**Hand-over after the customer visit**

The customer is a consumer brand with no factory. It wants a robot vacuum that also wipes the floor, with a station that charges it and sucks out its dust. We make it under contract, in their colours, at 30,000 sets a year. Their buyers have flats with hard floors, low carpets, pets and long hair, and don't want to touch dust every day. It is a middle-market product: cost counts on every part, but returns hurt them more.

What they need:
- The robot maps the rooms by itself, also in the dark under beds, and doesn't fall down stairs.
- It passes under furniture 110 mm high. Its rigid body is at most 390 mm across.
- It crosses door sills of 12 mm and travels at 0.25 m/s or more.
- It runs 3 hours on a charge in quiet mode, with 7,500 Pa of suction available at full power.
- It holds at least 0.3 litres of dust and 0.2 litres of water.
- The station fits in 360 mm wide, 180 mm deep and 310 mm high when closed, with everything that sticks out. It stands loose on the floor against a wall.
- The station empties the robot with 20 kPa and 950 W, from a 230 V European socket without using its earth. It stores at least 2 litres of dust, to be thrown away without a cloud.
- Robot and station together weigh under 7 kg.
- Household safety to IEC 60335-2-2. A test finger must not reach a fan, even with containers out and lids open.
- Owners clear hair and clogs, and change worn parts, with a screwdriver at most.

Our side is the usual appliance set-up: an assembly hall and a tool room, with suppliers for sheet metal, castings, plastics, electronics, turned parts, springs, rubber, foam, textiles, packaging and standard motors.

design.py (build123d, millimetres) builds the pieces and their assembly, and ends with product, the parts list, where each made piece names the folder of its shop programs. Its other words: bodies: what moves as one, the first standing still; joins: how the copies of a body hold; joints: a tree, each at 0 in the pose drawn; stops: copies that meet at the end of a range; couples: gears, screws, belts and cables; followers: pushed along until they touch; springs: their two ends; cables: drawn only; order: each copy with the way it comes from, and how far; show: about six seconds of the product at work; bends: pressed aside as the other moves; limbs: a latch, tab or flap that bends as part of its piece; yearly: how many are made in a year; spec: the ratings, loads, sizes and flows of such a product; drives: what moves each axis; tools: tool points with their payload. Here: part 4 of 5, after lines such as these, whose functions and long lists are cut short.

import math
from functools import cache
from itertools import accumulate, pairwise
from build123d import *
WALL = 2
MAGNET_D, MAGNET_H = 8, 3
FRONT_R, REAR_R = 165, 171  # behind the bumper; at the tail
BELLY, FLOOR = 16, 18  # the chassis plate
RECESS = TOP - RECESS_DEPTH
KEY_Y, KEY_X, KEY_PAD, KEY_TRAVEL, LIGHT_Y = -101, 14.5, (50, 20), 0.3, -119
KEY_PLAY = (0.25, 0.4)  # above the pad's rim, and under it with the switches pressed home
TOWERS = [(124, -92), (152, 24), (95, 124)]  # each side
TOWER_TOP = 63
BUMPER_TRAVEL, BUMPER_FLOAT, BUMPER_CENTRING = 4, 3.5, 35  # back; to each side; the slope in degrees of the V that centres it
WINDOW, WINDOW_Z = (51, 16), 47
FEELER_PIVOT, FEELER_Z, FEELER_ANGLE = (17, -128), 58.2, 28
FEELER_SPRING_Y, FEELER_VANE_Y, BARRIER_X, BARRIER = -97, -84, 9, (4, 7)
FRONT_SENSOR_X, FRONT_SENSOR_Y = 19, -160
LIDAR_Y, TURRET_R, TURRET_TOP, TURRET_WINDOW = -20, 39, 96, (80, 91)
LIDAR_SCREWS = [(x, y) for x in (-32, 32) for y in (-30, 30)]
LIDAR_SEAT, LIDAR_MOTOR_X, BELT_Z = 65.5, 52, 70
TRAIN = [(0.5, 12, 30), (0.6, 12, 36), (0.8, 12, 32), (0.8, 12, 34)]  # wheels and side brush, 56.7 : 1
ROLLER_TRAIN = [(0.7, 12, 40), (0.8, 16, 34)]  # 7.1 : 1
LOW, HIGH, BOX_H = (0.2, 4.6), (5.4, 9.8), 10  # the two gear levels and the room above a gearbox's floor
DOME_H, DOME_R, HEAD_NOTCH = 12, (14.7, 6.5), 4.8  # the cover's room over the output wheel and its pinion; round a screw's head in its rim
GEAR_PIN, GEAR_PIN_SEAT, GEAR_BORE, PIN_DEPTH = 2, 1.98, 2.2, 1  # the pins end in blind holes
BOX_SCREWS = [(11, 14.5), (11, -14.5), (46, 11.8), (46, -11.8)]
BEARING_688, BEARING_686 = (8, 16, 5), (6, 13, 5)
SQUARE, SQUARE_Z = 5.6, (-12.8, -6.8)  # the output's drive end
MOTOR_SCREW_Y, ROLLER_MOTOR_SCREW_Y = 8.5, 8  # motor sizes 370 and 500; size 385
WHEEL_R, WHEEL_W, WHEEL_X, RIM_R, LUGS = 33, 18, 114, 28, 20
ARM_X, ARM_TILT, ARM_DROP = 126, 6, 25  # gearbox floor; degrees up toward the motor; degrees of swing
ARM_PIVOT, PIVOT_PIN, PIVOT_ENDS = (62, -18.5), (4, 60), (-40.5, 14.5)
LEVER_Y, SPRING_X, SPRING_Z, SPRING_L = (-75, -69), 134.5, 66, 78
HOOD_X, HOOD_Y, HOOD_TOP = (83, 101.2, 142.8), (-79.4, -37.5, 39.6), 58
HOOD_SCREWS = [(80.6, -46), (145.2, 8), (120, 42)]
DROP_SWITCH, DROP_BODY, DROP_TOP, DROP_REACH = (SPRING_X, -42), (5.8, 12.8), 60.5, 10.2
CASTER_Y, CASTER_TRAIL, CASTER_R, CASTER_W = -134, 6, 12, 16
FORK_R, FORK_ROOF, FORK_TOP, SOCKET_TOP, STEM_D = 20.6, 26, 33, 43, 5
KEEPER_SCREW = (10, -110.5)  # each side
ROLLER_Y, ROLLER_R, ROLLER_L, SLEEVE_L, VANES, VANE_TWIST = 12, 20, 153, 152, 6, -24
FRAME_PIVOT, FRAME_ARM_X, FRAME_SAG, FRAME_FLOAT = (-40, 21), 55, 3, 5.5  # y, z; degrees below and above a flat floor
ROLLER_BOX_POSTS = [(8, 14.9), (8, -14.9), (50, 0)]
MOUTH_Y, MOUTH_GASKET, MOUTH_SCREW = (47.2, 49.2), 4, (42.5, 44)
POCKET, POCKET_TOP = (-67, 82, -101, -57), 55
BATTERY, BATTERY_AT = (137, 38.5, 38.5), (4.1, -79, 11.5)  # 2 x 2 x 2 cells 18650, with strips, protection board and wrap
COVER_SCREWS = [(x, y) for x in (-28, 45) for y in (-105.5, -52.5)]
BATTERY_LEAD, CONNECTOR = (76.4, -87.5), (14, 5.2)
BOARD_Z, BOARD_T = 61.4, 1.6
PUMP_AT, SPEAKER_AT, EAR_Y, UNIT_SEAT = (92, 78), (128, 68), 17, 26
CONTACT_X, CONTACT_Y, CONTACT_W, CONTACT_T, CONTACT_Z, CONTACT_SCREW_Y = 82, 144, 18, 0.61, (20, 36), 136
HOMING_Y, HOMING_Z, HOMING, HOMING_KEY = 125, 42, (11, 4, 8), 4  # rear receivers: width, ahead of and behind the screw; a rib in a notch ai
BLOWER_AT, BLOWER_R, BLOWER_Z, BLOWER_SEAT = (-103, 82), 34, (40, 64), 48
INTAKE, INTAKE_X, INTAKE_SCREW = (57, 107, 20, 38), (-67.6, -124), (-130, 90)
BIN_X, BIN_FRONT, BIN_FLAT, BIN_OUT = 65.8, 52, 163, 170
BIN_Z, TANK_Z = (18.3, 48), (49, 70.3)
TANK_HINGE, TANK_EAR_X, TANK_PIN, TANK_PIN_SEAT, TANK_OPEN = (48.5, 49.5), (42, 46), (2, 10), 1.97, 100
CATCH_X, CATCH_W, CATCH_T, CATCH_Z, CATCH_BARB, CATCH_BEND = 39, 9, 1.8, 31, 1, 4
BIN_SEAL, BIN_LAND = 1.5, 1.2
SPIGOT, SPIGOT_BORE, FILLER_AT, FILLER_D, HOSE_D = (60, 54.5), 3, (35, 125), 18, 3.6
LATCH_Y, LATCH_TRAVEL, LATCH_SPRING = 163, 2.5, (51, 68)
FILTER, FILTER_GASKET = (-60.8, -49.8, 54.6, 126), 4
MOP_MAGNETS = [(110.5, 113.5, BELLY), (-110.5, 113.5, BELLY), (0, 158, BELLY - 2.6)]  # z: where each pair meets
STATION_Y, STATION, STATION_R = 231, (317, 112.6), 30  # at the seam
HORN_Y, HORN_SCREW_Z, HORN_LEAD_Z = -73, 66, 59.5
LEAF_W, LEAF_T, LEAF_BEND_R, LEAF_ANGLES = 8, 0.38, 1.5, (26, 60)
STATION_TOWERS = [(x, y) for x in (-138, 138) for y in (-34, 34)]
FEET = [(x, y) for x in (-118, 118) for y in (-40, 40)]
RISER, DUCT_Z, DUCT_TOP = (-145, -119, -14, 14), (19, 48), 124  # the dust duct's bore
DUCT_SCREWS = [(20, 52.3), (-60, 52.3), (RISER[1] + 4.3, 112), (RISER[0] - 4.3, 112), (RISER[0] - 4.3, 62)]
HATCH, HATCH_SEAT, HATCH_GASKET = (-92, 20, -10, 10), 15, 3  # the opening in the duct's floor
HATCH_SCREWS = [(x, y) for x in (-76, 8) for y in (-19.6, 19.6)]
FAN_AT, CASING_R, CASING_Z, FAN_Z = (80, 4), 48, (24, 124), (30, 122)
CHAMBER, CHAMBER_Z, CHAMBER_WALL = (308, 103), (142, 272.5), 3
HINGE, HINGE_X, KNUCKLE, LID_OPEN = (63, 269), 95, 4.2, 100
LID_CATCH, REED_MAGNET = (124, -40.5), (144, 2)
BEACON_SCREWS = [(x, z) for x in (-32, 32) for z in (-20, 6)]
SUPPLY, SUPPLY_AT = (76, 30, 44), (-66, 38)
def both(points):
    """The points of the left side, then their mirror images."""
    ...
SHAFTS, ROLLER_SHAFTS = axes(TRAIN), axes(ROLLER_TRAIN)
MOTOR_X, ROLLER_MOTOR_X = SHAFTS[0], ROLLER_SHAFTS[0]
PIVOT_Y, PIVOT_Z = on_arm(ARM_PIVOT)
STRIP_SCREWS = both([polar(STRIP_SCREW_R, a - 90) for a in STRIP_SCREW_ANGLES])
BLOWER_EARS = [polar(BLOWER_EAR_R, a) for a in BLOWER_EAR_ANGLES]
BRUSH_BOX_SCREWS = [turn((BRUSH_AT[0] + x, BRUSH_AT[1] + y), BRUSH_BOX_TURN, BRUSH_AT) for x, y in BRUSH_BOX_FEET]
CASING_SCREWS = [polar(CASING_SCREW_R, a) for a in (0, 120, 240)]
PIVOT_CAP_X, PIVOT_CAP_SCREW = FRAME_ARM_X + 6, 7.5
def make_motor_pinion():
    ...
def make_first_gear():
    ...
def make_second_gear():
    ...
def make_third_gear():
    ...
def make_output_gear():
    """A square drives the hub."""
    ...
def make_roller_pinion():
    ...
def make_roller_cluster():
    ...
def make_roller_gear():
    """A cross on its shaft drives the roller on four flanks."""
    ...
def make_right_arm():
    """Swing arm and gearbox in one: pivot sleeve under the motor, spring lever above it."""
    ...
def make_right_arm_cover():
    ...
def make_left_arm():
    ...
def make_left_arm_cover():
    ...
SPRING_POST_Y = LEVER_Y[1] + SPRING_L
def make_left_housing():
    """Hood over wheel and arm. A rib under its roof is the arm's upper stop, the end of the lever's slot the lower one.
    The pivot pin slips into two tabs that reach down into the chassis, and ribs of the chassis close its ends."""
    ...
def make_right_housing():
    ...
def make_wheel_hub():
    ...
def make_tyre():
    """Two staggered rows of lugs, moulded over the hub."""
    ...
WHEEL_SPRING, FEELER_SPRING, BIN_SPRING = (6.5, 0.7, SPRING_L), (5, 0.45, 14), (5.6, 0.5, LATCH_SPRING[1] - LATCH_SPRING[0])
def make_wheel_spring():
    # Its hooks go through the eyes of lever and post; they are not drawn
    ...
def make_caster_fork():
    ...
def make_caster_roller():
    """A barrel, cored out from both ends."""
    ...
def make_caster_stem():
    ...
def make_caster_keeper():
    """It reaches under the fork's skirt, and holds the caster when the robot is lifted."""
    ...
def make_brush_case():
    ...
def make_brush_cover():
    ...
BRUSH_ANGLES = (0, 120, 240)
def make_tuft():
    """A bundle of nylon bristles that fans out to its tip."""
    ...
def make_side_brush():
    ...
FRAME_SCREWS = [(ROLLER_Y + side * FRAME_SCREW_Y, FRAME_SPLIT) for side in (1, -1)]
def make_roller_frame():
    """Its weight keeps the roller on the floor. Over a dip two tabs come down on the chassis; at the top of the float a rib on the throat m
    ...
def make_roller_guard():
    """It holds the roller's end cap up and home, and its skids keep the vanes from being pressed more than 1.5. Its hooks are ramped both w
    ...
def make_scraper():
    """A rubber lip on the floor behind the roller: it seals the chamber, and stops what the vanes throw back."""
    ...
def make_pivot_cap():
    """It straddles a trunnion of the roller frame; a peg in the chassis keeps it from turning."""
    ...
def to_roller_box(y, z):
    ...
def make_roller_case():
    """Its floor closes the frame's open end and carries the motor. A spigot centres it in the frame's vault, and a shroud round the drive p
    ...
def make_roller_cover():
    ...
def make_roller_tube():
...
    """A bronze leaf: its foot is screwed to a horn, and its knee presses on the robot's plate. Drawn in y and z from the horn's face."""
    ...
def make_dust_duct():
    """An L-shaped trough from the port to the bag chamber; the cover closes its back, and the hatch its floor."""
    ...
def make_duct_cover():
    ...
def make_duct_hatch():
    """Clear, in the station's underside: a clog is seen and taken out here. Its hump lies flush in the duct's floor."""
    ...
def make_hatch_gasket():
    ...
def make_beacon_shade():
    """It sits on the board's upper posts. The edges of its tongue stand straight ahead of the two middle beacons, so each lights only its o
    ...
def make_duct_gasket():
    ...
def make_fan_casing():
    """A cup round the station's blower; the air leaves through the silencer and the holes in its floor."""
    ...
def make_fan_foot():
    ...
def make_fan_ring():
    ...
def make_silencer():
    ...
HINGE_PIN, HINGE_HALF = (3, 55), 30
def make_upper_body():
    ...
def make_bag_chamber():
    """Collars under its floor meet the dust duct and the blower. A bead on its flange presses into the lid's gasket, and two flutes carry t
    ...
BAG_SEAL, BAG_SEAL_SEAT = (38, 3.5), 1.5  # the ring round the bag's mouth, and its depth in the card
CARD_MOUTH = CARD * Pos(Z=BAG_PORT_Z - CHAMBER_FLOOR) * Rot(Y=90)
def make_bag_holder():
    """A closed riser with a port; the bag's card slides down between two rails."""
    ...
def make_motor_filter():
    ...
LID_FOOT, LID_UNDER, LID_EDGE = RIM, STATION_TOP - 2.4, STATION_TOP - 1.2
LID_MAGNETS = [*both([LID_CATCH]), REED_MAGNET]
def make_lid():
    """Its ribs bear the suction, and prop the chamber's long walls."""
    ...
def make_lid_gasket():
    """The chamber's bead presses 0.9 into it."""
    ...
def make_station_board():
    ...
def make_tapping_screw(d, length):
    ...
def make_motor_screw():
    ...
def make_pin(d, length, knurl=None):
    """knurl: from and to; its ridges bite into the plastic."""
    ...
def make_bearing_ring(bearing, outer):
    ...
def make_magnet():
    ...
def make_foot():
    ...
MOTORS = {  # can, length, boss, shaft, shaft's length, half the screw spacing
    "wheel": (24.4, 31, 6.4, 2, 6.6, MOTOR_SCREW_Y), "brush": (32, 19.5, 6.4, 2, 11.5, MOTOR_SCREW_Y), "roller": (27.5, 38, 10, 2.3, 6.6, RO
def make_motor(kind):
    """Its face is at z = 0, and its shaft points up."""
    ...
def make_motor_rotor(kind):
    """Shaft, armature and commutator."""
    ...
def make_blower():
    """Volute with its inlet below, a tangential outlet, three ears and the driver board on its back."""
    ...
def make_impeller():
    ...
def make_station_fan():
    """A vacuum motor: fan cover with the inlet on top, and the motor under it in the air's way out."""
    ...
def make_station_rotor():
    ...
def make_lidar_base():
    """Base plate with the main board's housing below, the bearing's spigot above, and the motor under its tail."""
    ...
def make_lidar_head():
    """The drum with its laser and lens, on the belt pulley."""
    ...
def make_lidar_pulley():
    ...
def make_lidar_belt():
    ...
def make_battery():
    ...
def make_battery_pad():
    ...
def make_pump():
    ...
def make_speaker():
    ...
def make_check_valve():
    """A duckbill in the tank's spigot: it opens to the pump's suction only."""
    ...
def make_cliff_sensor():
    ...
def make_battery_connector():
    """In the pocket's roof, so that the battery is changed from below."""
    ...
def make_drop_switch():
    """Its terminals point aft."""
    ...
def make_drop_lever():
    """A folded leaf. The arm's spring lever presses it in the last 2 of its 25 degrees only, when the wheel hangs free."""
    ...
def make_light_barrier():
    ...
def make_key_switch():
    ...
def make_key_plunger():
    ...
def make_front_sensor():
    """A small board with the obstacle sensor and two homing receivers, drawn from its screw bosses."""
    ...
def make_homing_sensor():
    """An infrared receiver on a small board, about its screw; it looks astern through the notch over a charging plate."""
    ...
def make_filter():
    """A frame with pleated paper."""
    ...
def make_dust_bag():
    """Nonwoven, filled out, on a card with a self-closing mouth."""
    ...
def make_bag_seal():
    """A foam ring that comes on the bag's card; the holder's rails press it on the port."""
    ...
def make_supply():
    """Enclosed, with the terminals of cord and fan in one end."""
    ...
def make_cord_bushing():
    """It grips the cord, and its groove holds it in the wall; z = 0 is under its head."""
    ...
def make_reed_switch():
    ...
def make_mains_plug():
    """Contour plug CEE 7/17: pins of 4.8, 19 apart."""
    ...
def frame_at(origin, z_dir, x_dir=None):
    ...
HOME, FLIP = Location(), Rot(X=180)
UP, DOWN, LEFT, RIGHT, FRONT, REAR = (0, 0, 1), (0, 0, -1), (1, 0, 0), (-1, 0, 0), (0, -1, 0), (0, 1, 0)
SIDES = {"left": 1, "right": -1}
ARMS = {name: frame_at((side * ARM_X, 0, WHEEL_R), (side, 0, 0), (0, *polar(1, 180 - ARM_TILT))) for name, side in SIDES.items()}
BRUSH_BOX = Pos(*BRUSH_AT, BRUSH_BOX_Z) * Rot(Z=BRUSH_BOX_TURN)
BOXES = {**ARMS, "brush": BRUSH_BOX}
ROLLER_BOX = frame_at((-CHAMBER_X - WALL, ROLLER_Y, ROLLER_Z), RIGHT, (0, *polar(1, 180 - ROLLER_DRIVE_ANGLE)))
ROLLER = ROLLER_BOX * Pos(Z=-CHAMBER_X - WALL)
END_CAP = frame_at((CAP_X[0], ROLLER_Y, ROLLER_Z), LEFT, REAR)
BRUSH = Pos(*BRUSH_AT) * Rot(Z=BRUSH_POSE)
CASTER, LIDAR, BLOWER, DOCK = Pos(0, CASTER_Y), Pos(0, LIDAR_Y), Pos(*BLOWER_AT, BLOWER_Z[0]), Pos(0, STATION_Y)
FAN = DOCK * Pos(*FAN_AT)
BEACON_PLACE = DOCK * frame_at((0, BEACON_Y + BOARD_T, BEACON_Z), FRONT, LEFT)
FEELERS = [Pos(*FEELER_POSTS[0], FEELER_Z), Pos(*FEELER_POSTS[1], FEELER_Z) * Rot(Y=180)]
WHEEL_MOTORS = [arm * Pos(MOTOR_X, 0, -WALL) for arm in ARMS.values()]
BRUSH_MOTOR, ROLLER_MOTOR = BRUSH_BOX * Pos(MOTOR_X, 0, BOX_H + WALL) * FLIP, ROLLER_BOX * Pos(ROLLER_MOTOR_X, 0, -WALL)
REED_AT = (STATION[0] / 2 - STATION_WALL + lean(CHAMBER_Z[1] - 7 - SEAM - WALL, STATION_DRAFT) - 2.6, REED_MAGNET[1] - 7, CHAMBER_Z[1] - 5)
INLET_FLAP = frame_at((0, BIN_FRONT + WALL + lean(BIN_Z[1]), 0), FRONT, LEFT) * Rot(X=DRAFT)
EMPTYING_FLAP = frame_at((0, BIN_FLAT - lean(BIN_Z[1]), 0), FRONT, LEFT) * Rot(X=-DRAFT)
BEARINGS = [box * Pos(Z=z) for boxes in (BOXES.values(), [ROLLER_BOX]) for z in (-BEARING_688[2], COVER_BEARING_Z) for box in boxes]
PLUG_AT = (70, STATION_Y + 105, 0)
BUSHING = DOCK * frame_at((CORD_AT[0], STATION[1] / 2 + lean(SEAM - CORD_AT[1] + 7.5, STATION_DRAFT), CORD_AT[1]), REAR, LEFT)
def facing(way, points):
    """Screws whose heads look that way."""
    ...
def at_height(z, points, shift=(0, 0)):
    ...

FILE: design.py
# Each kind of fastener, by what it holds
SCREWS = {
    **{f"{name} wheel": [arm * Pos(Z=SQUARE_Z[0] - WALL) * FLIP] for name, arm in ARMS.items()},
    "side brush": [BRUSH_BOX * Pos(Z=SQUARE_Z[0] - WALL) * FLIP],
    "roller case": [ROLLER_BOX * Pos(*to_roller_box(*at)) for at in FRAME_SCREWS],
    "housings": facing(DOWN, at_height(BELLY, both(HOOD_SCREWS))),
    "brush box": facing(DOWN, at_height(BELLY, BRUSH_BOX_SCREWS)),
    "pivot caps": facing(DOWN, at_height(BELLY, both([(PIVOT_CAP_X, FRAME_PIVOT[0] - PIVOT_CAP_SCREW)]))),
    "units": facing(UP, at_height(UNIT_SEAT + WALL, [*UNIT_SCREWS, INTAKE_SCREW])),
    "blower": facing(UP, at_height(BLOWER_SEAT + WALL, BLOWER_EARS, BLOWER_AT)),
    "plates": facing(UP, at_height(CONTACT_Z[1] + CONTACT_T, both([(CONTACT_X, CONTACT_SCREW_Y)]))),
    "homing": facing(UP, at_height(HOMING_Z + BOARD_T, both([(CONTACT_X, HOMING_Y)]))),
    "mouth": facing(UP, at_height(UNIT_SEAT + WALL, both([MOUTH_SCREW]))),
    "board": facing(UP, at_height(BOARD_Z + BOARD_T, BOARD_SCREWS)),
    "shell": facing(DOWN, at_height(TOWER_TOP - WALL, both(TOWERS))),
    "battery cover": facing(DOWN, at_height(BELLY - WALL, COVER_SCREWS)),
    "caster keeper": facing(DOWN, at_height(BELLY - WALL, both([KEEPER_SCREW]))),
    "leaves": facing(FRONT, [(x, STATION_Y + HORN_Y - LEAF_T, HORN_SCREW_Z) for x in (CONTACT_X, -CONTACT_X)]),
    "beacon": [BEACON_PLACE * Pos(*at) * FLIP for at in BEACON_SCREWS],
    "supply": facing(UP, at_height(BASE_TOP + WALL, SUPPLY_SCREWS, (0, STATION_Y))),
    "hatch": facing(DOWN, at_height(BASE_TOP - 2 * WALL, HATCH_SCREWS, (0, STATION_Y))),
    "casing": [FAN * Pos(*at, BASE_TOP - WALL) * FLIP for at in CASING_SCREWS]}
LONG_SCREWS = {
    "lidar": facing(UP, at_height(LIDAR_SEAT + 2 * WALL, LIDAR_SCREWS, (0, LIDAR_Y))),
    "station": facing(DOWN, at_height(DECK_UNDER - WALL, STATION_TOWERS, (0, STATION_Y)))}
SMALL_SCREWS = {
    **{name: [box * Pos(*at, BOX_H + WALL) for at in BOX_SCREWS] for name, box in BOXES.items()},
    "roller": [ROLLER_BOX * Pos(*at, BOX_H + WALL) for at in ROLLER_BOX_POSTS],
    "strip": facing(DOWN, at_height(STRIP_SEAT - 1.4, STRIP_SCREWS)),
    "front sensor": facing(REAR, [(x, FRONT_SENSOR_Y + 1.6, WINDOW_Z) for x in (FRONT_SENSOR_X, -FRONT_SENSOR_X)]),
    "duct": facing(REAR, [(x, STATION_Y + RISER[3] + WALL, z) for x, z in DUCT_SCREWS])}
MOTOR_SCREWS = {name: [motor * Pos(0, side * y, WALL) for side in (1, -1)]
                for name, motor, y in zip((*BOXES, "roller"), (*WHEEL_MOTORS, BRUSH_MOTOR, ROLLER_MOTOR), (*[MOTOR_SCREW_Y] * 3, ROLLER_MOTOR_SCREW_Y))}
GEAR_PINS = {**{name: [box * Pos(x, 0, -PIN_DEPTH) for x in SHAFTS[1:3]] for name, box in BOXES.items()}, "roller": [ROLLER_BOX * Pos(ROLLER_SHAFTS[1], 0, -PIN_DEPTH)]}
LONG_GEAR_PINS = {name: [box * Pos(SHAFTS[3], 0, -PIN_DEPTH)] for name, box in BOXES.items()}
MAGNETS = {"chassis": [Pos(*at) for at in MOP_MAGNETS], "mop": [Pos(x, y, z - MAGNET_H) for x, y, z in MOP_MAGNETS],
           "lid": [DOCK * Pos(*at, LID_UNDER - MAGNET_H) for at in LID_MAGNETS], "chamber": [DOCK * Pos(*at, CHAMBER_Z[1] - MAGNET_H) for at in both([LID_CATCH])]}
FASTENERS = {"Screw": SCREWS, "Long screw": LONG_SCREWS, "Small screw": SMALL_SCREWS, "Motor screw": MOTOR_SCREWS, "Gear pin": GEAR_PINS, "Long gear pin": LONG_GEAR_PINS, "Magnet": MAGNETS}


def copies(piece, places):
    """The piece at each of the places, which may stand in groups."""
    return [place * piece for place in ([p for group in places.values() for p in group] if isinstance(places, dict) else places)]


def named(piece, *groups):
    """The names of a fastener's copies in these groups."""
    owners = [group for group, places in FASTENERS[piece].items() for _ in places]
    return [f"{piece}-{k}" for k, owner in enumerate(owners, 1) if owner in groups]


def numbered(piece, count):
    return [f"{piece}-{k}" for k in range(1, count + 1)]


def on_shaft(k):
    return [box * Pos(SHAFTS[k], 0) for box in BOXES.values()]

if __name__ == "__main__":
    wheel_places = [arm * Pos(Z=WHEEL_X - ARM_X) for arm in ARMS.values()]
    key_places = [Pos(*at, BOARD_Z + BOARD_T) for at in both([(KEY_X, KEY_Y)])]
    assembly = Compound(children=[
        HOME * make_chassis(),  # Chassis-1
        HOME * make_upper_shell(),  # Upper shell-1
        HOME * make_top_panel(),  # Top panel-1
        HOME * make_key_pad(),  # Key pad-1
        Pos(0, LIGHT_Y) * make_light_guide(),  # Light guide-1
        HOME * make_battery_cover(),  # Battery cover-1
        LIDAR * make_turret_guard(),  # Turret guard-1
        LIDAR * make_turret_cap(),  # Turret cap-1
        LIDAR * make_lidar_base(),  # Lidar base-1
        LIDAR * make_lidar_head(),  # Lidar head-1
        LIDAR * Pos(LIDAR_MOTOR_X, 0) * make_lidar_pulley(),  # Lidar pulley-1
        LIDAR * make_lidar_belt(),  # Lidar belt-1
        HOME * make_bumper(),  # Bumper-1
        HOME * make_bumper_strip(),  # Bumper strip-1
        HOME * make_sensor_window(),  # Sensor window-1
        Pos(0, FRONT_SENSOR_Y, WINDOW_Z) * make_front_sensor(),  # Front sensor-1
        *copies(make_feeler(), FEELERS),  # Bumper arm
        *copies(make_feeler_spring(), facing(LEFT, [(1, FEELER_SPRING_Y, FEELER_Z)]) + facing(RIGHT, [(-1, FEELER_SPRING_Y, FEELER_Z)])),  # Bumper spring
        HOME * make_left_housing(),  # Left wheel housing-1
        HOME * make_right_housing(),  # Right wheel housing-1
        ARMS["left"] * make_left_arm(),  # Left wheel arm-1
        ARMS["right"] * make_right_arm(),  # Right wheel arm-1
        ARMS["left"] * make_left_arm_cover(),  # Left arm cover-1
        ARMS["right"] * make_right_arm_cover(),  # Right arm cover-1
        *copies(make_motor("wheel"), WHEEL_MOTORS),  # Wheel motor
        *copies(make_motor_rotor("wheel"), WHEEL_MOTORS),  # Wheel motor rotor
        *copies(make_motor_pinion(), on_shaft(0)),  # Motor pinion
        *copies(make_first_gear(), on_shaft(1)),  # First gear
        *copies(make_second_gear(), on_shaft(2)),  # Second gear
        *copies(make_third_gear(), on_shaft(3)),  # Third gear
        *copies(make_output_gear(), on_shaft(4)),  # Output gear
        *copies(make_bearing_ring(BEARING_688, True), BEARINGS),  # Output bearing outer
        *copies(make_bearing_ring(BEARING_688, False), BEARINGS),  # Output bearing inner
        *copies(make_wheel_hub(), wheel_places),  # Wheel hub
        *copies(make_tyre(), wheel_places),  # Tyre
        *copies(make_pin(*PIVOT_PIN), [frame_at((side * HOOD_X[0], PIVOT_Y, PIVOT_Z), (side, 0, 0)) for side in SIDES.values()]),  # Pivot pin
        *copies(make_wheel_spring(), facing(REAR, both([(SPRING_X, LEVER_Y[1], SPRING_Z)]))),  # Wheel spring
        *copies(make_drop_switch(), [Pos(*at) for at in both([DROP_SWITCH])]),  # Drop switch
        *copies(make_drop_lever(), [Pos(*at) for at in both([DROP_SWITCH])]),  # Drop lever
        CASTER * make_caster_fork(),  # Caster fork-1
        CASTER * frame_at((0, CASTER_TRAIL, CASTER_R), LEFT) * make_caster_roller(),  # Caster roller-1
        CASTER * frame_at((-11, CASTER_TRAIL, CASTER_R), LEFT) * make_pin(3, 22, (19.5, 22)),  # Caster axle-1
        CASTER * make_caster_stem(),  # Caster stem-1
        HOME * make_caster_keeper(),  # Caster keeper-1
        BRUSH_BOX * make_brush_case(),  # Brush gear case-1
        BRUSH_BOX * make_brush_cover(),  # Brush gear cover-1
        BRUSH_MOTOR * make_motor("brush"),  # Brush motor-1
        BRUSH_MOTOR * make_motor_rotor("brush"),  # Brush motor rotor-1
        BRUSH * make_side_brush(),  # Side brush-1
        *copies(make_tuft(), [BRUSH * Rot(Z=a) for a in BRUSH_ANGLES]),  # Bristle tuft
        HOME * make_roller_frame(),  # Roller frame-1
        HOME * make_roller_guard(),  # Roller guard-1
        HOME * make_scraper(),  # Scraper lip-1
        *copies(make_pivot_cap(), [Pos(*at) for at in both([(PIVOT_CAP_X, FRAME_PIVOT[0])])]),  # Pivot cap
        ROLLER_BOX * make_roller_case(),  # Roller gear case-1
        ROLLER_BOX * make_roller_cover(),  # Roller gear cover-1
        ROLLER_MOTOR * make_motor("roller"),  # Roller motor-1
        ROLLER_MOTOR * make_motor_rotor("roller"),  # Roller motor rotor-1
        ROLLER_BOX * Pos(ROLLER_MOTOR_X, 0) * make_roller_pinion(),  # Roller pinion-1
        ROLLER_BOX * Pos(ROLLER_SHAFTS[1], 0) * make_roller_cluster(),  # Roller cluster gear-1
        ROLLER_BOX * make_roller_gear(),  # Roller drive gear-1
        ROLLER * Pos(Z=-ROLLER_L / 2) * make_roller_tube(),  # Roller tube-1
        ROLLER * make_roller_sleeve(),  # Roller sleeve-1
        ROLLER * Pos(Z=ROLLER_L / 2) * make_drive_plug(),  # Roller drive plug-1
        ROLLER * FLIP * Pos(Z=ROLLER_L / 2) * make_idle_plug(),  # Roller idle plug-1
        END_CAP * make_end_cap(),  # Roller end cap-1
        END_CAP * make_bearing_ring(BEARING_686, True),  # Roller bearing outer-1
        END_CAP * make_bearing_ring(BEARING_686, False),  # Roller bearing inner-1
        HOME * make_inlet_boot(),  # Inlet boot-1
        HOME * make_inlet_mouth(),  # Inlet mouth-1
        frame_at((0, MOUTH_Y[1] + MOUTH_GASKET, 0), FRONT, LEFT) * make_mouth_gasket(),  # Mouth gasket-1
        HOME * make_intake_duct(),  # Intake duct-1
        frame_at((INTAKE_X[0], 0, 0), LEFT, REAR) * make_bin_gasket(),  # Bin gasket-1
        BLOWER * Pos(Z=-BLOWER_GASKET) * make_blower_gasket(),  # Blower gasket-1
        BLOWER * make_blower(),  # Blower-1
        BLOWER * make_impeller(),  # Blower impeller-1
        BLOWER * make_exhaust_duct(),  # Exhaust duct-1
        HOME * make_dust_box(),  # Dust box-1
        Pos(Z=TANK_Z[0] - BIN_SEAL) * make_bin_seal(),  # Bin seal-1
        INLET_FLAP * make_inlet_flap(),  # Inlet flap-1
        EMPTYING_FLAP * make_emptying_flap(),  # Emptying flap-1
        HOME * make_filter(),  # Filter-1
        frame_at((FILTER[1], 0, 0), LEFT, REAR) * make_prefilter(),  # Prefilter-1
        frame_at((FILTER[0] - FILTER_GASKET, 0, 0), LEFT, REAR) * make_filter_gasket(),  # Filter gasket-1
        HOME * make_tank(),  # Water tank-1
        HOME * make_tank_lid(),  # Tank lid-1
        *copies(make_pin(*TANK_PIN, (5, 9)), [frame_at((side * TANK_EAR_X[0], *TANK_HINGE), (side, 0, 0)) for side in SIDES.values()]),  # Tank pin
        frame_at((SPIGOT[0], BIN_FRONT + WALL + 0.15, SPIGOT[1]), FRONT) * make_check_valve(),  # Check valve-1
        Pos(*FILLER_AT, LID_TOP) * make_filler_plug(),  # Filler plug-1
        Pos(0, LATCH_Y) * make_bin_latch(),  # Bin latch-1
        Pos(0, LATCH_Y, LATCH_SPRING[0]) * make_latch_spring(),  # Latch spring-1
        frame_at((SPIGOT[0], BAY_FRONT[1] + 1.8, SPIGOT[1]), FRONT) * make_water_socket(),  # Water socket-1
        Pos(*PUMP_AT, UNIT_SEAT) * make_pump(),  # Pump-1
        HOME * make_mop_plate(),  # Mop plate-1
        HOME * make_mop_pad(),  # Mop pad-1
        Pos(*BATTERY_AT) * make_battery(),  # Battery-1
        Pos(*BATTERY_AT[:2], POCKET_TOP - WALL - 4) * make_battery_pad(),  # Battery pad-1
        Pos(*BATTERY_LEAD) * Rot(Z=90) * make_battery_connector(),  # Battery connector-1
        Pos(Z=BOARD_Z) * make_main_board(),  # Main board-1
        *copies(make_key_switch(), key_places),  # Key switch
        *copies(make_key_plunger(), key_places),  # Key plunger
        *copies(make_light_barrier(), [Pos(*at, BOARD_Z) for at in both([(BARRIER_X, FEELER_VANE_Y)])]),  # Bump sensor
        *copies(make_cliff_sensor(), CLIFF_PLACES),  # Cliff sensor
        Pos(*SPEAKER_AT, UNIT_SEAT) * make_speaker(),  # Speaker-1
        *copies(make_charging_plate(), [Pos(*at) for at in both([(CONTACT_X, CONTACT_SCREW_Y)])]),  # Charging plate
        *copies(make_homing_sensor(), [Pos(*at, HOMING_Z) for at in both([(CONTACT_X, HOMING_Y)])]),  # Homing sensor
        DOCK * make_station_base(),  # Station base-1
        DOCK * make_lower_body(),  # Station lower body-1
        DOCK * make_upper_body(),  # Station upper body-1
        DOCK * make_lid(),  # Station lid-1
        DOCK * Pos(Z=LID_UNDER - 3) * make_lid_gasket(),  # Lid gasket-1
        *copies(make_pin(*HINGE_PIN, (48, 52)), [DOCK * frame_at((side * (HINGE_X - HINGE_PIN[1] / 2), *HINGE), (side, 0, 0)) for side in SIDES.values()]),  # Hinge pin
        DOCK * make_dock_panel(),  # Dock panel-1
        DOCK * make_port_seal(),  # Port seal-1
        DOCK * make_light_bar(),  # Light bar-1
        *copies(make_contact_leaf(), [DOCK * Pos(*at) for at in both([(CONTACT_X, HORN_Y)])]),  # Contact leaf
        BEACON_PLACE * make_station_board(),  # Station board-1
        DOCK * make_beacon_shade(),  # Beacon shade-1
        DOCK * make_dust_duct(),  # Dust duct-1
        DOCK * make_duct_cover(),  # Duct cover-1
        DOCK * make_duct_hatch(),  # Duct hatch-1
        DOCK * Pos(Z=HATCH_SEAT) * make_hatch_gasket(),  # Hatch gasket-1
        DOCK * Pos(Z=DUCT_TOP - 0.9) * make_duct_gasket(),  # Duct gasket-1
        FAN * make_fan_casing(),  # Fan casing-1
        FAN * make_fan_foot(),  # Fan foot-1
        FAN * make_fan_ring(),  # Fan ring-1
        FAN * Pos(Z=CASING_Z[0] + WALL) * make_silencer(),  # Silencer-1
        FAN * make_station_fan(),  # Station fan-1
        FAN * make_station_rotor(),  # Station fan rotor-1
        DOCK * make_bag_chamber(),  # Bag chamber-1
        DOCK * make_bag_holder(),  # Bag holder-1
        DOCK * make_dust_bag(),  # Dust bag-1
        DOCK * CARD_MOUTH * Pos(Z=BAG_SEAL_SEAT) * FLIP * make_bag_seal(),  # Bag seal-1
        FAN * Pos(Z=CHAMBER_FLOOR) * make_motor_filter(),  # Motor filter-1
        DOCK * Pos(*SUPPLY_AT, BASE_TOP) * make_supply(),  # Power supply-1
        BUSHING * make_cord_bushing(),  # Cord bushing-1
        DOCK * Pos(*REED_AT) * make_reed_switch(),  # Lid switch-1
        Pos(*PLUG_AT) * make_mains_plug(),  # Mains plug-1
        *copies(make_foot(), [DOCK * Pos(*at, FOOT_H) for at in FEET]),  # Foot
        *copies(make_magnet(), MAGNETS),  # Magnet
        *copies(make_pin(GEAR_PIN, BOX_H + 2 * PIN_DEPTH), GEAR_PINS),  # Gear pin
        *copies(make_pin(GEAR_PIN, DOME_H + 2 * PIN_DEPTH), LONG_GEAR_PINS),  # Long gear pin
        *copies(make_tapping_screw(2.9, 9.5), SCREWS),  # Screw
        *copies(make_tapping_screw(2.9, 13), LONG_SCREWS),  # Long screw
        *copies(make_tapping_screw(2.2, 6.5), SMALL_SCREWS),  # Small screw
        *copies(make_motor_screw(), MOTOR_SCREWS),  # Motor screw
    ])


# ---------------------------------------------------------------- product

GLOSS, SATIN, BLACK, WHITE = "#0e0e10 plastic", "#1c1c1e plastic", "black plastic", "white plastic"
POM, NYLON = "acetal (POM)", "PA6-GF30"


def made(folder, material="ABS", finish=BLACK, **more):
    return {"folder": folder, "material": material, "finish": finish, **more}


def bought(name, grams, finish=BLACK, **more):
    return {"bought": name, "grams": grams, "finish": finish, **more}


def motor_pieces(piece, kind, name, grams):
    y = MOTORS[kind][5]
    holes = [{"male": False, "d": 2.5, "pitch": 0.45, "from": [0, side * y, 0], "to": [0, side * y, -4.5]} for side in (1, -1)]
    return {piece: bought(name, 0.7 * grams, "zinc steel", threads=holes), f"{piece} rotor": bought(name, 0.3 * grams, "stainless steel")}


LIDAR_UNIT = "360 degree lidar scanner with belt drive and DC motor 5 V 1.5 W"
BLOWER_UNIT = "brushless centrifugal blower motor with driver 14.4 V 40 W 7500 Pa"
FAN_UNIT = "vacuum fan with universal motor 230 V 950 W, thermal cut-out"
DROP_UNIT, KEY_UNIT = "snap-in detector switch with leaf lever 30 V 0.1 A", "tact switch 6 x 6 x 5, 1.6 N"
PIECES = {
    "Chassis": made("chassis"), "Upper shell": made("upper_shell", finish=GLOSS), "Top panel": made("top_panel", finish=GLOSS),
    "Key pad": made("key_pad", "PC", "#38383c plastic"), "Light guide": made("light_guide", "PC", "#40e0e8 plastic"), "Battery cover": made("battery_cover"),
    "Turret guard": made("turret_guard", finish=GLOSS), "Turret cap": made("turret_cap", finish="#26262a plastic"),
    "Bumper": made("bumper", finish=GLOSS), "Bumper strip": made("bumper_strip"), "Sensor window": made("sensor_window", "PC", "#050507 plastic"),
    "Bumper arm": made("feeler", POM, WHITE), "Bumper spring": made("feeler_spring", "stainless steel 304", "stainless steel"),
    "Left wheel housing": made("left_housing"), "Right wheel housing": made("right_housing"), "Left wheel arm": made("left_arm", NYLON), "Right wheel arm": made("right_arm", NYLON),
    "Left arm cover": made("left_arm_cover", POM), "Right arm cover": made("right_arm_cover", POM),
    "Motor pinion": made("motor_pinion", POM, WHITE), "First gear": made("first_gear", POM, WHITE), "Second gear": made("second_gear", POM, WHITE),
    "Third gear": made("third_gear", POM, WHITE), "Output gear": made("output_gear", POM, WHITE),
    "Wheel hub": made("wheel_hub"), "Tyre": made("tyre", "TPE", "dark grey rubber"), "Wheel spring": made("wheel_spring", "stainless steel 304", "stainless steel"),
    "Caster fork": made("caster_fork", POM), "Caster roller": made("caster_roller", "PA6"), "Caster stem": made("caster_stem", "cold-heading steel C10C", "zinc steel"), "Caster keeper": made("caster_keeper"),
    "Brush gear case": made("brush_case", NYLON), "Brush gear cover": made("brush_cover", POM), "Side brush": made("side_brush", "TPU"),
    "Roller frame": made("roller_frame", NYLON), "Roller guard": made("roller_guard", finish="dark grey plastic"), "Pivot cap": made("pivot_cap", POM),
    "Roller gear case": made("roller_case", NYLON), "Roller gear cover": made("roller_cover", NYLON), "Roller pinion": made("roller_pinion", POM, WHITE),
    "Roller cluster gear": made("roller_cluster", POM, WHITE), "Roller drive gear": made("roller_gear", POM, WHITE),
    "Roller tube": made("roller_tube", "aluminium 6063-T6", "aluminium"), "Roller sleeve": made("roller_sleeve", "rubber EPDM", "dark grey rubber"),
    "Roller drive plug": made("drive_plug", POM, "grey plastic"), "Roller idle plug": made("idle_plug", POM, "grey plastic"), "Roller end cap": made("end_cap", finish="grey plastic"),
    "Scraper lip": made("scraper", "rubber EPDM", "black rubber", flexible=True), "Inlet mouth": made("inlet_mouth"), "Mouth gasket": made("mouth_gasket", "foam", "black foam"),
    "Inlet boot": made("inlet_boot", "silicone", "black rubber", flexible=True), "Intake duct": made("intake_duct"), "Exhaust duct": made("exhaust_duct", "rubber EPDM", "black rubber"),
    "Bin gasket": made("bin_gasket", "foam", "black foam"), "Blower gasket": made("blower_gasket", "foam", "black foam"), "Battery pad": made("battery_pad", "foam", "black foam"),
    "Dust box": made("dust_box", finish="#2a2a2e plastic"), "Bin seal": made("bin_seal", "foam", "black foam"),
    "Inlet flap": made("inlet_flap", "silicone", "black rubber"), "Emptying flap": made("emptying_flap", "silicone", "black rubber"),
    "Prefilter": made("prefilter", "foam", "grey foam"), "Filter gasket": made("filter_gasket", "foam", "black foam"),
    "Water tank": made("tank", finish="#2a2a2e plastic"), "Tank lid": made("tank_lid", finish="#2a2a2e plastic"),
    "Filler plug": made("filler_plug", "silicone", "grey rubber"), "Bin latch": made("bin_latch", POM), "Latch spring": made("latch_spring", "stainless steel 304", "stainless steel"),
    "Water socket": made("water_socket", "silicone", "grey rubber"), "Mop plate": made("mop_plate"), "Mop pad": made("mop_pad", "fabric", "blue fabric"),
    "Main board": made("main_board", "FR4", "green plastic"), "Charging plate": made("charging_plate", "brass C260", "nickel"),
    "Station base": made("station_base", "ABS V0"), "Station lower body": made("lower_body", "ABS V0", SATIN), "Station upper body": made("upper_body", finish=SATIN),
    "Station lid": made("lid", finish=SATIN), "Lid gasket": made("lid_gasket", "foam", "black foam"), "Dock panel": made("dock_panel", "PC", "#08080a plastic"),
    "Port seal": made("port_seal", "rubber EPDM", "black rubber"), "Light bar": made("light_bar", "PC", "#40e0e8 plastic"),
    "Contact leaf": made("contact_leaf", "phosphor bronze", "nickel", flexible=True), "Station board": made("station_board", "FR4", "green plastic"),
    "Dust duct": made("dust_duct"), "Duct cover": made("duct_cover"), "Duct gasket": made("duct_gasket", "foam", "black foam"),
    "Duct hatch": made("duct_hatch", "PC", "clear"), "Hatch gasket": made("hatch_gasket", "foam", "black foam"), "Beacon shade": made("beacon_shade"),
    "Fan casing": made("fan_casing", "ABS V0", "dark grey plastic"), "Fan foot": made("fan_foot", "rubber EPDM", "black rubber"), "Fan ring": made("fan_ring", "rubber EPDM", "black rubber"),
    "Silencer": made("silencer", "foam", "grey foam"), "Bag chamber": made("bag_chamber", finish="dark grey plastic"), "Bag holder": made("bag_holder", finish="grey plastic"),
    "Motor filter": made("motor_filter", "foam", "grey foam"),
    **motor_pieces("Wheel motor", "wheel", "DC motor 370 with knurled shaft and magnetic encoder 12 V 6 W", 55),
    **motor_pieces("Brush motor", "brush", "DC motor 500 with knurled shaft 12 V 2 W", 45),
    **motor_pieces("Roller motor", "roller", "DC motor 385 with knurled shaft 12 V 12 W", 75),
    "Lidar base": bought(LIDAR_UNIT, 75), "Lidar head": bought(LIDAR_UNIT, 50, "#202024 plastic"), "Lidar pulley": bought(LIDAR_UNIT, 4, WHITE),
    "Lidar belt": bought("round drive belt 60 x 1.5", 0.5, "black rubber", material="rubber"),
    "Blower": bought(BLOWER_UNIT, 95, WHITE), "Blower impeller": bought(BLOWER_UNIT, 30),
    "Station fan": bought(FAN_UNIT, 600, "zinc steel"), "Station fan rotor": bought(FAN_UNIT, 250, "aluminium"),
    "Battery": bought("lithium-ion battery pack 4S2P 18650 14.8 V 6000 mAh with protection board and thermistor", 410, "blue plastic"),
    "Battery connector": bought("snap-in connector pair, 2 power and 2 signal poles, 30 V 15 A", 3, WHITE), "Check valve": bought("silicone duckbill check valve 3 mm", 0.04, "red rubber", material="silicone"),
    "Pump": bought("peristaltic water pump 5 V 1 W", 30, WHITE), "Speaker": bought("boxed speaker 8 ohm 1 W", 12),
    "Cliff sensor": bought("infrared cliff sensor module 3.3 V", 2), "Front sensor": bought("infrared obstacle and homing sensor module 3.3 V", 4, "green plastic"),
    "Homing sensor": bought("infrared homing receiver module 3.3 V", 1, "green plastic"),
    "Drop switch": bought(DROP_UNIT, 1), "Drop lever": bought(DROP_UNIT, 0.013, "stainless steel", material="stainless spring steel 301", flexible=True),
    "Key switch": bought(KEY_UNIT, 0.25), "Key plunger": bought(KEY_UNIT, 0.04), "Bump sensor": bought("slotted photo interrupter, surface mount, 3 mm slot", 0.3),
    "Filter": bought("pleated HEPA filter cassette 71 x 27 x 11", 6, WHITE), "Bristle tuft": bought("nylon bristle tuft", 0.3, material="PA6", flexible=True),
    "Dust bag": bought("nonwoven dust bag 2.6 l with card collar", 35, "white fabric", material="fabric"), "Bag seal": bought("foam rubber sealing ring 38 x 26 x 3.5, on the card of the bag", 0.1, "grey rubber", material="foam"),
    "Power supply": bought("enclosed class II power supply 230 V to 24 V 2 A with fuse and fan relay", 170),
    "Cord bushing": bought("strain relief bushing, grommet and clamp for a 6 mm cord", 1.2, material="PA6"),
    "Lid switch": bought("reed switch 24 V", 1), "Mains plug": bought("contour plug CEE 7/17 250 V 16 A with cord 2 x 0.75", 70),
    **{f"{name} bearing {ring}": {"bought": f"BEARING {size}"} for name, size in (("Output", 688), ("Roller", 686)) for ring in ("outer", "inner")},
    **{piece: bought(f"knurled steel pin {size}", grams, "zinc steel", material="cold-heading steel C10C")
       for piece, size, grams in (("Caster axle", "3 x 22", 1.2), ("Hinge pin", "3 x 55", 3), ("Tank pin", "2 x 10", 0.24))},
    "Pivot pin": {"bought": "ISO2338 4x60"}, "Gear pin": {"bought": "ISO2338 2x12"}, "Long gear pin": {"bought": "ISO2338 2x14"},
    "Magnet": {"bought": "MAGNET 8x3"}, "Foot": {"bought": "FOOT 10x3"},
    "Motor screw": {"bought": "ISO7045 M2.5x5"},  # set with thread lock, which is not listed as a join

    "Screw": {"bought": "TAPPING 2.9x9.5"}, "Long screw": {"bought": "TAPPING 2.9x13"}, "Small screw": {"bought": "TAPPING 2.2x6.5"}}


def one(*pieces, k=1):
    return [f"{piece}-{k}" for piece in pieces]


def put(what, way=None, travel=40):
    return {"put": one(what) if isinstance(what, str) and what[0] != "@" else [what] if isinstance(what, str) else what, **({"from": list(way), "travel": travel} if way else {})}


def group(name, *steps):
    return {"group": name, "steps": list(steps)}


def hinge(name, on, at, axis, **more):
    return {"name": name, "type": "hinge", "on": on, "moves": name, "at": list(at), "axis": list(axis), **more}


def gear_couples(train, joints, gears):
    """From the output back to the motor; joints and gears are listed from the motor on."""
    return [{"follows": joints[k], "drive": joints[k + 1], "ratio": -wheel / small, "between": gears[k:k + 2]} for k, (_, small, wheel) in reversed(list(enumerate(train)))]


BODIES = {"station": [], "robot": [
    *one("Chassis", "Upper shell", "Top panel", "Light guide", "Battery cover", "Turret guard", "Turret cap", "Lidar base", "Lidar belt", "Left wheel housing", "Right wheel housing",
         "Brush gear case", "Brush gear cover", "Brush motor", "Intake duct", "Bin gasket", "Blower gasket", "Blower", "Exhaust duct", "Water socket", "Pump", "Mop plate", "Mop pad",
         "Battery", "Battery pad", "Battery connector", "Main board", "Speaker", "Inlet boot", "Inlet mouth", "Mouth gasket", "Caster keeper"), "Output bearing outer-3", "Output bearing outer-6", *numbered("Cliff sensor", 6),
    *[copy for piece in ("Bumper spring", "Pivot pin", "Wheel spring", "Drop switch", "Drop lever", "Pivot cap", "Key switch", "Bump sensor", "Charging plate", "Homing sensor") for copy in numbered(piece, 2)],
    *named("Screw", "housings", "brush box", "pivot caps", "units", "blower", "plates", "homing", "mouth", "board", "shell", "battery cover", "caster keeper"), *named("Long screw", "lidar"),
    *named("Small screw", "brush"), *named("Motor screw", "brush"), *named("Gear pin", "brush"), *named("Long gear pin", "brush"), *named("Magnet", "chassis", "mop")]}
# The robot is not jointed to its station: it drives off it on its two wheels, anywhere on the floor
JOINTS = [{"name": "drive", "type": "turn-slide", "on": "station", "moves": "robot", "at": [0, 0, 0], "axis": list(FRONT), "about": list(UP),
           "range": {"slide": [0, 400], "turn": [-180, 180]}, "after": {"drive.slide": 150}, "loose": True}]
JOINS, COUPLES, STOPS, SPRINGS, DRIVES, MODULES = [], [], [], [], [], []

RINGS = ("Output bearing outer", "Output bearing inner")

# The three gearboxes that share their gears
for k, (name, box) in enumerate(BOXES.items(), 1):
    wheel, side = name in SIDES, SIDES.get(name)
    carrier, output, axis = (f"{name} arm", f"{name} wheel", LEFT) if wheel else ("robot", "side brush", UP)
    case, cover = one(f"{name.title()} wheel arm", f"{name.title()} arm cover") if wheel else one("Brush gear case", "Brush gear cover")
    motor = one("Wheel motor", "Wheel motor rotor", k=k) if wheel else one("Brush motor", "Brush motor rotor")
    gears, bearing = one("Motor pinion", "First gear", "Second gear", "Third gear", "Output gear", k=k), one(*RINGS, k=k)
    second, pins = one(*RINGS, k=k + len(BOXES)), named("Gear pin", name) + named("Long gear pin", name)
    shafts, out = [f"{name} motor", f"{name} gear 1", f"{name} gear 2", f"{name} gear 3", output], (side, 0, 0) if wheel else UP
    back = tuple(-v for v in out)
    if wheel:
        housing, spring, switch, hub, tyre = f"{name.title()} wheel housing-1", *one("Wheel spring", "Drop switch", "Wheel hub", "Tyre", k=k)
        BODIES[carrier] = [case, cover, motor[0], bearing[0], second[0], *named("Small screw", name), *named("Motor screw", name), *pins]
        JOINTS.append(hinge(carrier, "robot", (side * ARM_X, PIVOT_Y, PIVOT_Z), RIGHT, range=[0, ARM_DROP], holds_by="load"))
        STOPS += [{"joint": carrier, "at": at, "between": [case, housing]} for at in (0, ARM_DROP)]
        SPRINGS.append({"copy": spring, "from": [carrier, [side * SPRING_X, LEVER_Y[1], SPRING_Z]], "to": ["robot", [side * SPRING_X, SPRING_POST_Y, SPRING_Z]]})
        JOINS += [[tyre, hub, "overmould"], [switch, housing, "snap"]]
    carried = [hub, tyre] if wheel else ["Side brush-1", *numbered("Bristle tuft", 3)]
    BODIES.update({shafts[0]: [gears[0], motor[1]], **{shaft: [gear] for shaft, gear in zip(shafts[1:4], gears[1:4])}, output: [gears[4], bearing[1], second[1], *carried, *named("Screw", output)]})
    JOINTS += [hinge(shaft, carrier, (box * Pos(x, 0, 5)).position, axis) for shaft, x in reversed(list(zip(shafts, SHAFTS)))]
    COUPLES += gear_couples(TRAIN, shafts, gears)
    JOINS += [[gears[0], motor[1], "press"], [bearing[0], case, "press"], [second[0], cover, "press"], [bearing[1], gears[4], "press"], [second[1], gears[4], "press"],
              *[[pin, case, "press"] for pin in pins]]
    gearing = [put(pins, out), *[put([gears[n]], out) for n in (1, 3, 2, 4)]]
    mounting = lambda way, inside: [put(motor, way, 60), put(named("Motor screw", name), inside), put([gears[0]], inside)]
    if wheel:
        DRIVES.append({"joint": output, "by": motor, "rated": 0.3, "peak": 0.9, "speed": 520})
        MODULES += [group(f"{name} wheel", put([hub]), {**put([tyre]), "in_place": "poured"}),  # injected over the hub in its mould
                    group(f"{name} cover", put([cover]), put(second, back)),
                    group(f"{name} module", put([case]), put(bearing, out), *mounting(back, out), *gearing, put(f"@{name} cover", out), put(named("Small screw", name), out),
                          put(f"@{name} wheel", back, 60), put(named("Screw", output), back), put([housing], UP, 80), put([f"Pivot pin-{k}"], out, 70), put([switch, f"Drop lever-{k}"], UP), put([spring], UP))]
    else:
        DRIVES.append({"joint": output, "by": motor, "rated": 0.05, "peak": 0.25, "speed": 900})
        MODULES += [group("brush drive", put([cover]), put(second, back), *mounting(out, back)),
                    group("brush gearbox", put([case]), put(bearing, out), *gearing, put("@brush drive", out), put(named("Small screw", name), out))]

ROLLER_GEARS, ROLLER_JOINTS = one("Roller pinion", "Roller cluster gear", "Roller drive gear"), ["roller motor", "roller gear", "roller"]
CASE_BEARING, COVER_BEARING = one(*RINGS, k=7), one(*RINGS, k=8)
BODIES.update({
    "roller frame": [*one("Roller frame", "Roller guard", "Roller gear case", "Roller gear cover", "Roller motor", "Roller end cap", "Roller bearing outer", "Scraper lip"), CASE_BEARING[0], COVER_BEARING[0],
                     *named("Screw", "roller case"), *named("Small screw", "roller"), *named("Motor screw", "roller"), *named("Gear pin", "roller")],
    "roller": [*one("Roller drive gear", "Roller tube", "Roller sleeve", "Roller drive plug", "Roller idle plug", "Roller bearing inner"), CASE_BEARING[1], COVER_BEARING[1]],
    "roller gear": one("Roller cluster gear"), "roller motor": one("Roller pinion", "Roller motor rotor"),
    "caster": one("Caster fork", "Caster stem", "Caster axle"), "caster roller": one("Caster roller"),
    "lidar": one("Lidar head"), "lidar motor": one("Lidar pulley"), "blower": one("Blower impeller"), "station fan": one("Station fan rotor"),
    "bumper": [*one("Bumper", "Bumper strip", "Sensor window", "Front sensor"), *named("Small screw", "strip", "front sensor")],
    "left feeler": ["Bumper arm-1"], "right feeler": ["Bumper arm-2"], "keys": ["Key pad-1", *numbered("Key plunger", 2)],
    "bin": one("Dust box", "Inlet flap", "Emptying flap", "Filter", "Prefilter", "Filter gasket"),
    "tank": [*one("Water tank", "Tank lid", "Bin seal", "Check valve", "Filler plug", "Latch spring"), *numbered("Tank pin", 2)], "latch": one("Bin latch"),
    "lid": [*one("Station lid", "Lid gasket"), *named("Magnet", "lid")]})
BODIES["station"] = one("Station base")
JOINTS += [
    hinge("roller frame", "robot", (0, *FRAME_PIVOT), LEFT, range=[-FRAME_SAG, FRAME_FLOAT], holds_by="load"),
    *[hinge(name, "roller frame", (ROLLER_BOX * Pos(x, 0, 5)).position, LEFT) for name, x in reversed(list(zip(ROLLER_JOINTS, ROLLER_SHAFTS)))],
    hinge("caster", "robot", (0, CASTER_Y, FORK_TOP), UP), hinge("caster roller", "caster", (0, CASTER_Y + CASTER_TRAIL, CASTER_R), LEFT),
    hinge("lidar", "robot", (0, LIDAR_Y, BELT_Z), UP), hinge("lidar motor", "robot", (LIDAR_MOTOR_X, LIDAR_Y, BELT_Z), UP),
    hinge("blower", "robot", (*BLOWER_AT, BLOWER_Z[1]), UP), hinge("station fan", "station", (FAN * Pos(Z=FAN_Z[1])).position, UP),
    # The bumper also floats 3.5 to each side and yaws; its pegs then ride back in their Vs, and only the arm on the struck side trips. Its straight stroke alone is listed
    {"name": "bumper", "type": "slide", "on": "robot", "moves": "bumper", "at": [0, -FRONT_R, BELLY], "axis": list(REAR), "range": [0, BUMPER_TRAVEL], "holds_by": "load"},
    *[hinge(f"{name} feeler", "robot", (*at, FEELER_Z), (0, 0, side), range=[0, 4.6]) for (name, side), at in zip(SIDES.items(), FEELER_POSTS)],
    # The pad rocks onto one switch or the other, whose own springs lift it
    {"name": "keys", "type": "slide", "on": "robot", "moves": "keys", "at": [0, KEY_Y, RECESS], "axis": list(DOWN), "range": [-KEY_PLAY[0], KEY_TRAVEL], "holds_by": one("Key switch", "Key plunger")},
    {"name": "bin", "type": "slide", "on": "robot", "moves": "bin", "at": [0, BIN_FRONT, FLOOR], "axis": list(REAR), "range": [0, BIN_OUT], "comes_out": True,
     "after": {"latch": LATCH_TRAVEL}, "holds_by": one("Bin latch", "Upper shell")},
    hinge("tank", "bin", (0, *TANK_HINGE), LEFT, range=[0, TANK_OPEN], after={"latch": LATCH_TRAVEL, "bin": BIN_OUT, "catch": CATCH_BEND}, holds_by=one("Water tank", "Dust box")),
    {"name": "latch", "type": "slide", "on": "tank", "moves": "latch", "at": [0, LATCH_Y, LATCH_FOOT], "axis": list(DOWN), "range": [0, LATCH_TRAVEL]},
    # Shut, the lid is held on its gasket by two pairs of magnets; open, it leans on its heels
    hinge("lid", "station", (0, STATION_Y + HINGE[0], HINGE[1]), RIGHT, range=[0, LID_OPEN], holds_by="hand")]
COUPLES += [*gear_couples(ROLLER_TRAIN, ROLLER_JOINTS, ROLLER_GEARS), {"follows": "lidar motor", "drive": "lidar", "between": one("Lidar pulley", "Lidar head"), "belt": "Lidar belt-1"}]
STOPS += [{"joint": joint, "at": at, "between": one(*pair)} for joint, at, *pair in [
    ("roller frame", -FRAME_SAG, "Roller frame", "Chassis"), ("roller frame", FRAME_FLOAT, "Roller frame", "Upper shell"), ("bumper", 0, "Bumper strip", "Chassis"), ("bumper", BUMPER_TRAVEL, "Bumper strip", "Chassis"),
    ("keys", -KEY_PLAY[0], "Key pad", "Top panel"), ("keys", KEY_TRAVEL, "Key plunger", "Key switch"), ("bin", 0, "Dust box", "Mouth gasket"),
    ("tank", 0, "Bin seal", "Dust box"), ("tank", TANK_OPEN, "Water tank", "Dust box"), ("latch", 0, "Bin latch", "Tank lid"), ("latch", LATCH_TRAVEL, "Bin latch", "Water tank"), ("lid", LID_OPEN, "Station lid", "Station upper body")]]
SPRINGS += [*[{"copy": f"Bumper spring-{k}", "from": ["robot", [side, FEELER_SPRING_Y, FEELER_Z]], "to": [f"{name} feeler", [side * (1 + FEELER_SPRING[2]), FEELER_SPRING_Y, FEELER_Z]]}
              for k, (name, side) in enumerate(SIDES.items(), 1)],
            {"copy": "Latch spring-1", "from": ["tank", [0, LATCH_Y, LATCH_SPRING[0]]], "to": ["latch", [0, LATCH_Y, LATCH_SPRING[1]]]}]
DRIVES += [{"joint": "roller", "by": one("Roller motor", "Roller motor rotor"), "rated": 0.07, "peak": 0.22, "speed": 7500},
           {"joint": "lidar", "by": one("Lidar base", "Lidar pulley"), "rated": 0.003, "peak": 0.01, "speed": 1980},
           {"joint": "blower", "by": one("Blower", "Blower impeller"), "rated": 0.012, "peak": 0.02, "speed": 132000},
           {"joint": "station fan", "by": one("Station fan", "Station fan rotor"), "rated": 0.15, "peak": 0.3, "speed": 210000}]
JOINS += [[*one(a, b), how] for a, b, how in [
    ("Top panel", "Upper shell", "snap"), ("Turret cap", "Turret guard", "weld"), ("Sensor window", "Bumper", "glue"),
    ("Caster stem", "Caster fork", "press"), ("Caster axle", "Caster fork", "press"), ("Roller guard", "Roller frame", "snap"),
    ("Roller pinion", "Roller motor rotor", "press"), ("Roller sleeve", "Roller tube", "press"), ("Roller drive plug", "Roller tube", "press"), ("Roller idle plug", "Roller tube", "press"),
    ("Roller bearing inner", "Roller idle plug", "press"), ("Roller bearing outer", "Roller end cap", "press"), ("Inlet boot", "Inlet mouth", "snap"),
    ("Mouth gasket", "Inlet mouth", "glue"), ("Scraper lip", "Roller guard", "snap"), ("Inlet flap", "Dust box", "snap"), ("Hatch gasket", "Duct hatch", "glue"),
    ("Bin gasket", "Intake duct", "glue"), ("Blower gasket", "Blower", "glue"), ("Exhaust duct", "Blower", "press"), ("Bin seal", "Water tank", "glue"), ("Tank lid", "Water tank", "weld"),
    ("Filler plug", "Tank lid", "press"), ("Check valve", "Water tank", "press"), ("Emptying flap", "Dust box", "snap"), ("Prefilter", "Filter", "glue"), ("Filter gasket", "Filter", "glue"),
    ("Battery connector", "Chassis", "snap"), ("Water socket", "Chassis", "press"), ("Battery pad", "Chassis", "glue"),
    ("Mop pad", "Mop plate", "glue"),  # hook-and-loop tape
    ("Lid gasket", "Station lid", "glue"), ("Port seal", "Dock panel", "press"), ("Light bar", "Station lower body", "glue"), ("Dust duct", "Dock panel", "glue"),
    ("Duct gasket", "Bag chamber", "glue"), ("Fan foot", "Fan casing", "press"), ("Fan ring", "Station fan", "press"), ("Bag holder", "Bag chamber", "glue"), ("Lid switch", "Station upper body", "glue"),
    ("Dust bag", "Bag chamber", "rests"), ("Bag seal", "Dust bag", "glue"), ("Motor filter", "Bag chamber", "rests"), ("Silencer", "Fan casing", "glue")]]
JOINS += [[copy, host, how] for group_, host, how in [
    (numbered("Bristle tuft", 3), "Side brush-1", "overmould"), (numbered("Tank pin", 2), "Water tank-1", "press"),
    (CASE_BEARING[:1], "Roller gear case-1", "press"), (COVER_BEARING[:1], "Roller gear cover-1", "press"), ([CASE_BEARING[1], COVER_BEARING[1]], "Roller drive gear-1", "press"),
    (named("Gear pin", "roller"), "Roller gear case-1", "press"), (numbered("Cliff sensor", 6), "Chassis-1", "snap"), (numbered("Key switch", 2) + numbered("Bump sensor", 2), "Main board-1", "solder"),
    (named("Magnet", "chassis"), "Chassis-1", "glue"), (named("Magnet", "mop"), "Mop plate-1", "glue"), (named("Magnet", "lid"), "Station lid-1", "glue"), (named("Magnet", "chamber"), "Bag chamber-1", "glue"),
    (numbered("Hinge pin", 2), "Station upper body-1", "press"), (numbered("Foot", 4), "Station base-1", "glue")] for copy in group_]
JOINS += [[a, b, "magnet"] for a, b in zip(named("Magnet", "mop"), named("Magnet", "chassis"))]

ORDER = [
    group("duct", put("Dust duct"), put("Duct cover", REAR), put(named("Small screw", "duct"), REAR)),
    group("dock", put("Dock panel"), put("Port seal", FRONT), put(numbered("Contact leaf", 2), FRONT), put(named("Screw", "leaves"), FRONT),
          put("Beacon shade", REAR), put("Station board", REAR), put(named("Screw", "beacon"), REAR), put("@duct", REAR, 70)),
    group("fan", put("Fan casing"), put("Fan foot", UP, 110), put("Silencer", UP, 110), put(one("Station fan", "Station fan rotor"), UP, 110), put("Fan ring", UP)),
    group("chamber", put("Bag chamber"), put("Duct gasket", DOWN), put(named("Magnet", "chamber"), UP), put("Bag holder", UP, 140), put("Motor filter", UP, 140)),
    group("lid", put("Station lid"), put("Lid gasket", DOWN), put(named("Magnet", "lid"), DOWN)),
    group("bag", put("Dust bag"), put("Bag seal", RIGHT)),
    group("hatch", put("Duct hatch"), put("Hatch gasket", UP)),
    put("Station base"), put(numbered("Foot", 4), DOWN), put("@fan", UP, 130), put(named("Screw", "casing"), DOWN), put("Power supply", UP, 130), put(named("Screw", "supply"), UP, 130),
    put("@dock", UP, 130), put("@hatch", DOWN), put(named("Screw", "hatch"), DOWN),
    put("Cord bushing", UP), put("Mains plug", UP),  # cord, fan, supply and board are wired while they stand open on the base
    put("Station lower body", UP, 140), put("Light bar", FRONT), put("Station upper body", UP),
    put("Lid switch", RIGHT),  # its plug goes down through the deck into the board's top edge
    put("@chamber", UP, 160), put(named("Long screw", "station"), DOWN, 140),
    put("@bag", UP, 140), put("@lid", UP), put(["Hinge pin-1"], LEFT, 70), put(["Hinge pin-2"], RIGHT, 70),
    *MODULES,
    group("caster", put("Caster fork"), put("Caster stem", DOWN), put("Caster roller", DOWN), put("Caster axle", LEFT)),
    group("roller bearing", put("Roller end cap"), put(one("Roller bearing outer", "Roller bearing inner"), RIGHT)),
    group("roller", put("Roller tube"), put("Roller sleeve", LEFT, 170), put("Roller drive plug", RIGHT), put("Roller idle plug", LEFT), put("@roller bearing", LEFT)),
    group("roller cover", put("Roller gear cover"), put(COVER_BEARING, LEFT)),
    group("roller drive", put("Roller gear case"), put(CASE_BEARING, RIGHT), put(one("Roller motor", "Roller motor rotor"), LEFT, 60), put(named("Motor screw", "roller"), RIGHT), put("Roller pinion", RIGHT),
          put(named("Gear pin", "roller"), RIGHT), put("Roller cluster gear", RIGHT), put("Roller drive gear", RIGHT), put("@roller cover", RIGHT), put(named("Small screw", "roller"), RIGHT)),
    group("mouth", put("Inlet mouth"), put("Mouth gasket", REAR)),
    group("roller unit", put("Roller frame"), put("@roller drive", RIGHT, 60), put(named("Screw", "roller case"), RIGHT), put("Inlet boot", REAR), put("@mouth", REAR)),
    group("guard", put("Roller guard"), put("Scraper lip", DOWN)),
    group("intake", put("Intake duct"), put("Bin gasket", LEFT)),
    group("blower", put(one("Blower", "Blower impeller")), put("Blower gasket", DOWN), put("Exhaust duct", RIGHT)),
    group("board", put("Main board"), *[put(one("Key switch", "Key plunger", k=k), UP) for k in (1, 2)], put(numbered("Bump sensor", 2), DOWN)),
    group("lidar", put(one("Lidar base", "Lidar head", "Lidar pulley")), {**put("Lidar belt"), "in_place": "wound"}),  # stretched over both pulleys
    group("turret", put("Turret guard"), put("Turret cap", UP)),
    group("bumper", put("Bumper"), put("Sensor window", REAR), put("Front sensor", REAR), put(named("Small screw", "front sensor"), REAR)),
    group("side brush", put(numbered("Bristle tuft", 3)), {**put("Side brush"), "in_place": "poured"}),  # injected over the tufts in its mould
    group("tank", put("Water tank"), put("Check valve", REAR, 10), put("Latch spring", UP), put("Bin latch", UP), put("Tank lid", UP), put("Filler plug", UP), put("Bin seal", DOWN)),
    group("filter", put("Filter"), put("Prefilter", LEFT), put("Filter gasket", RIGHT)),
    group("bin", put("Dust box"), put("Inlet flap", REAR), put("Emptying flap", REAR), put("@filter", UP), put("@tank", UP), put(["Tank pin-1"], LEFT), put(["Tank pin-2"], RIGHT)),
    group("mop", put("Mop plate"), put(named("Magnet", "mop"), UP), put("Mop pad", DOWN)),
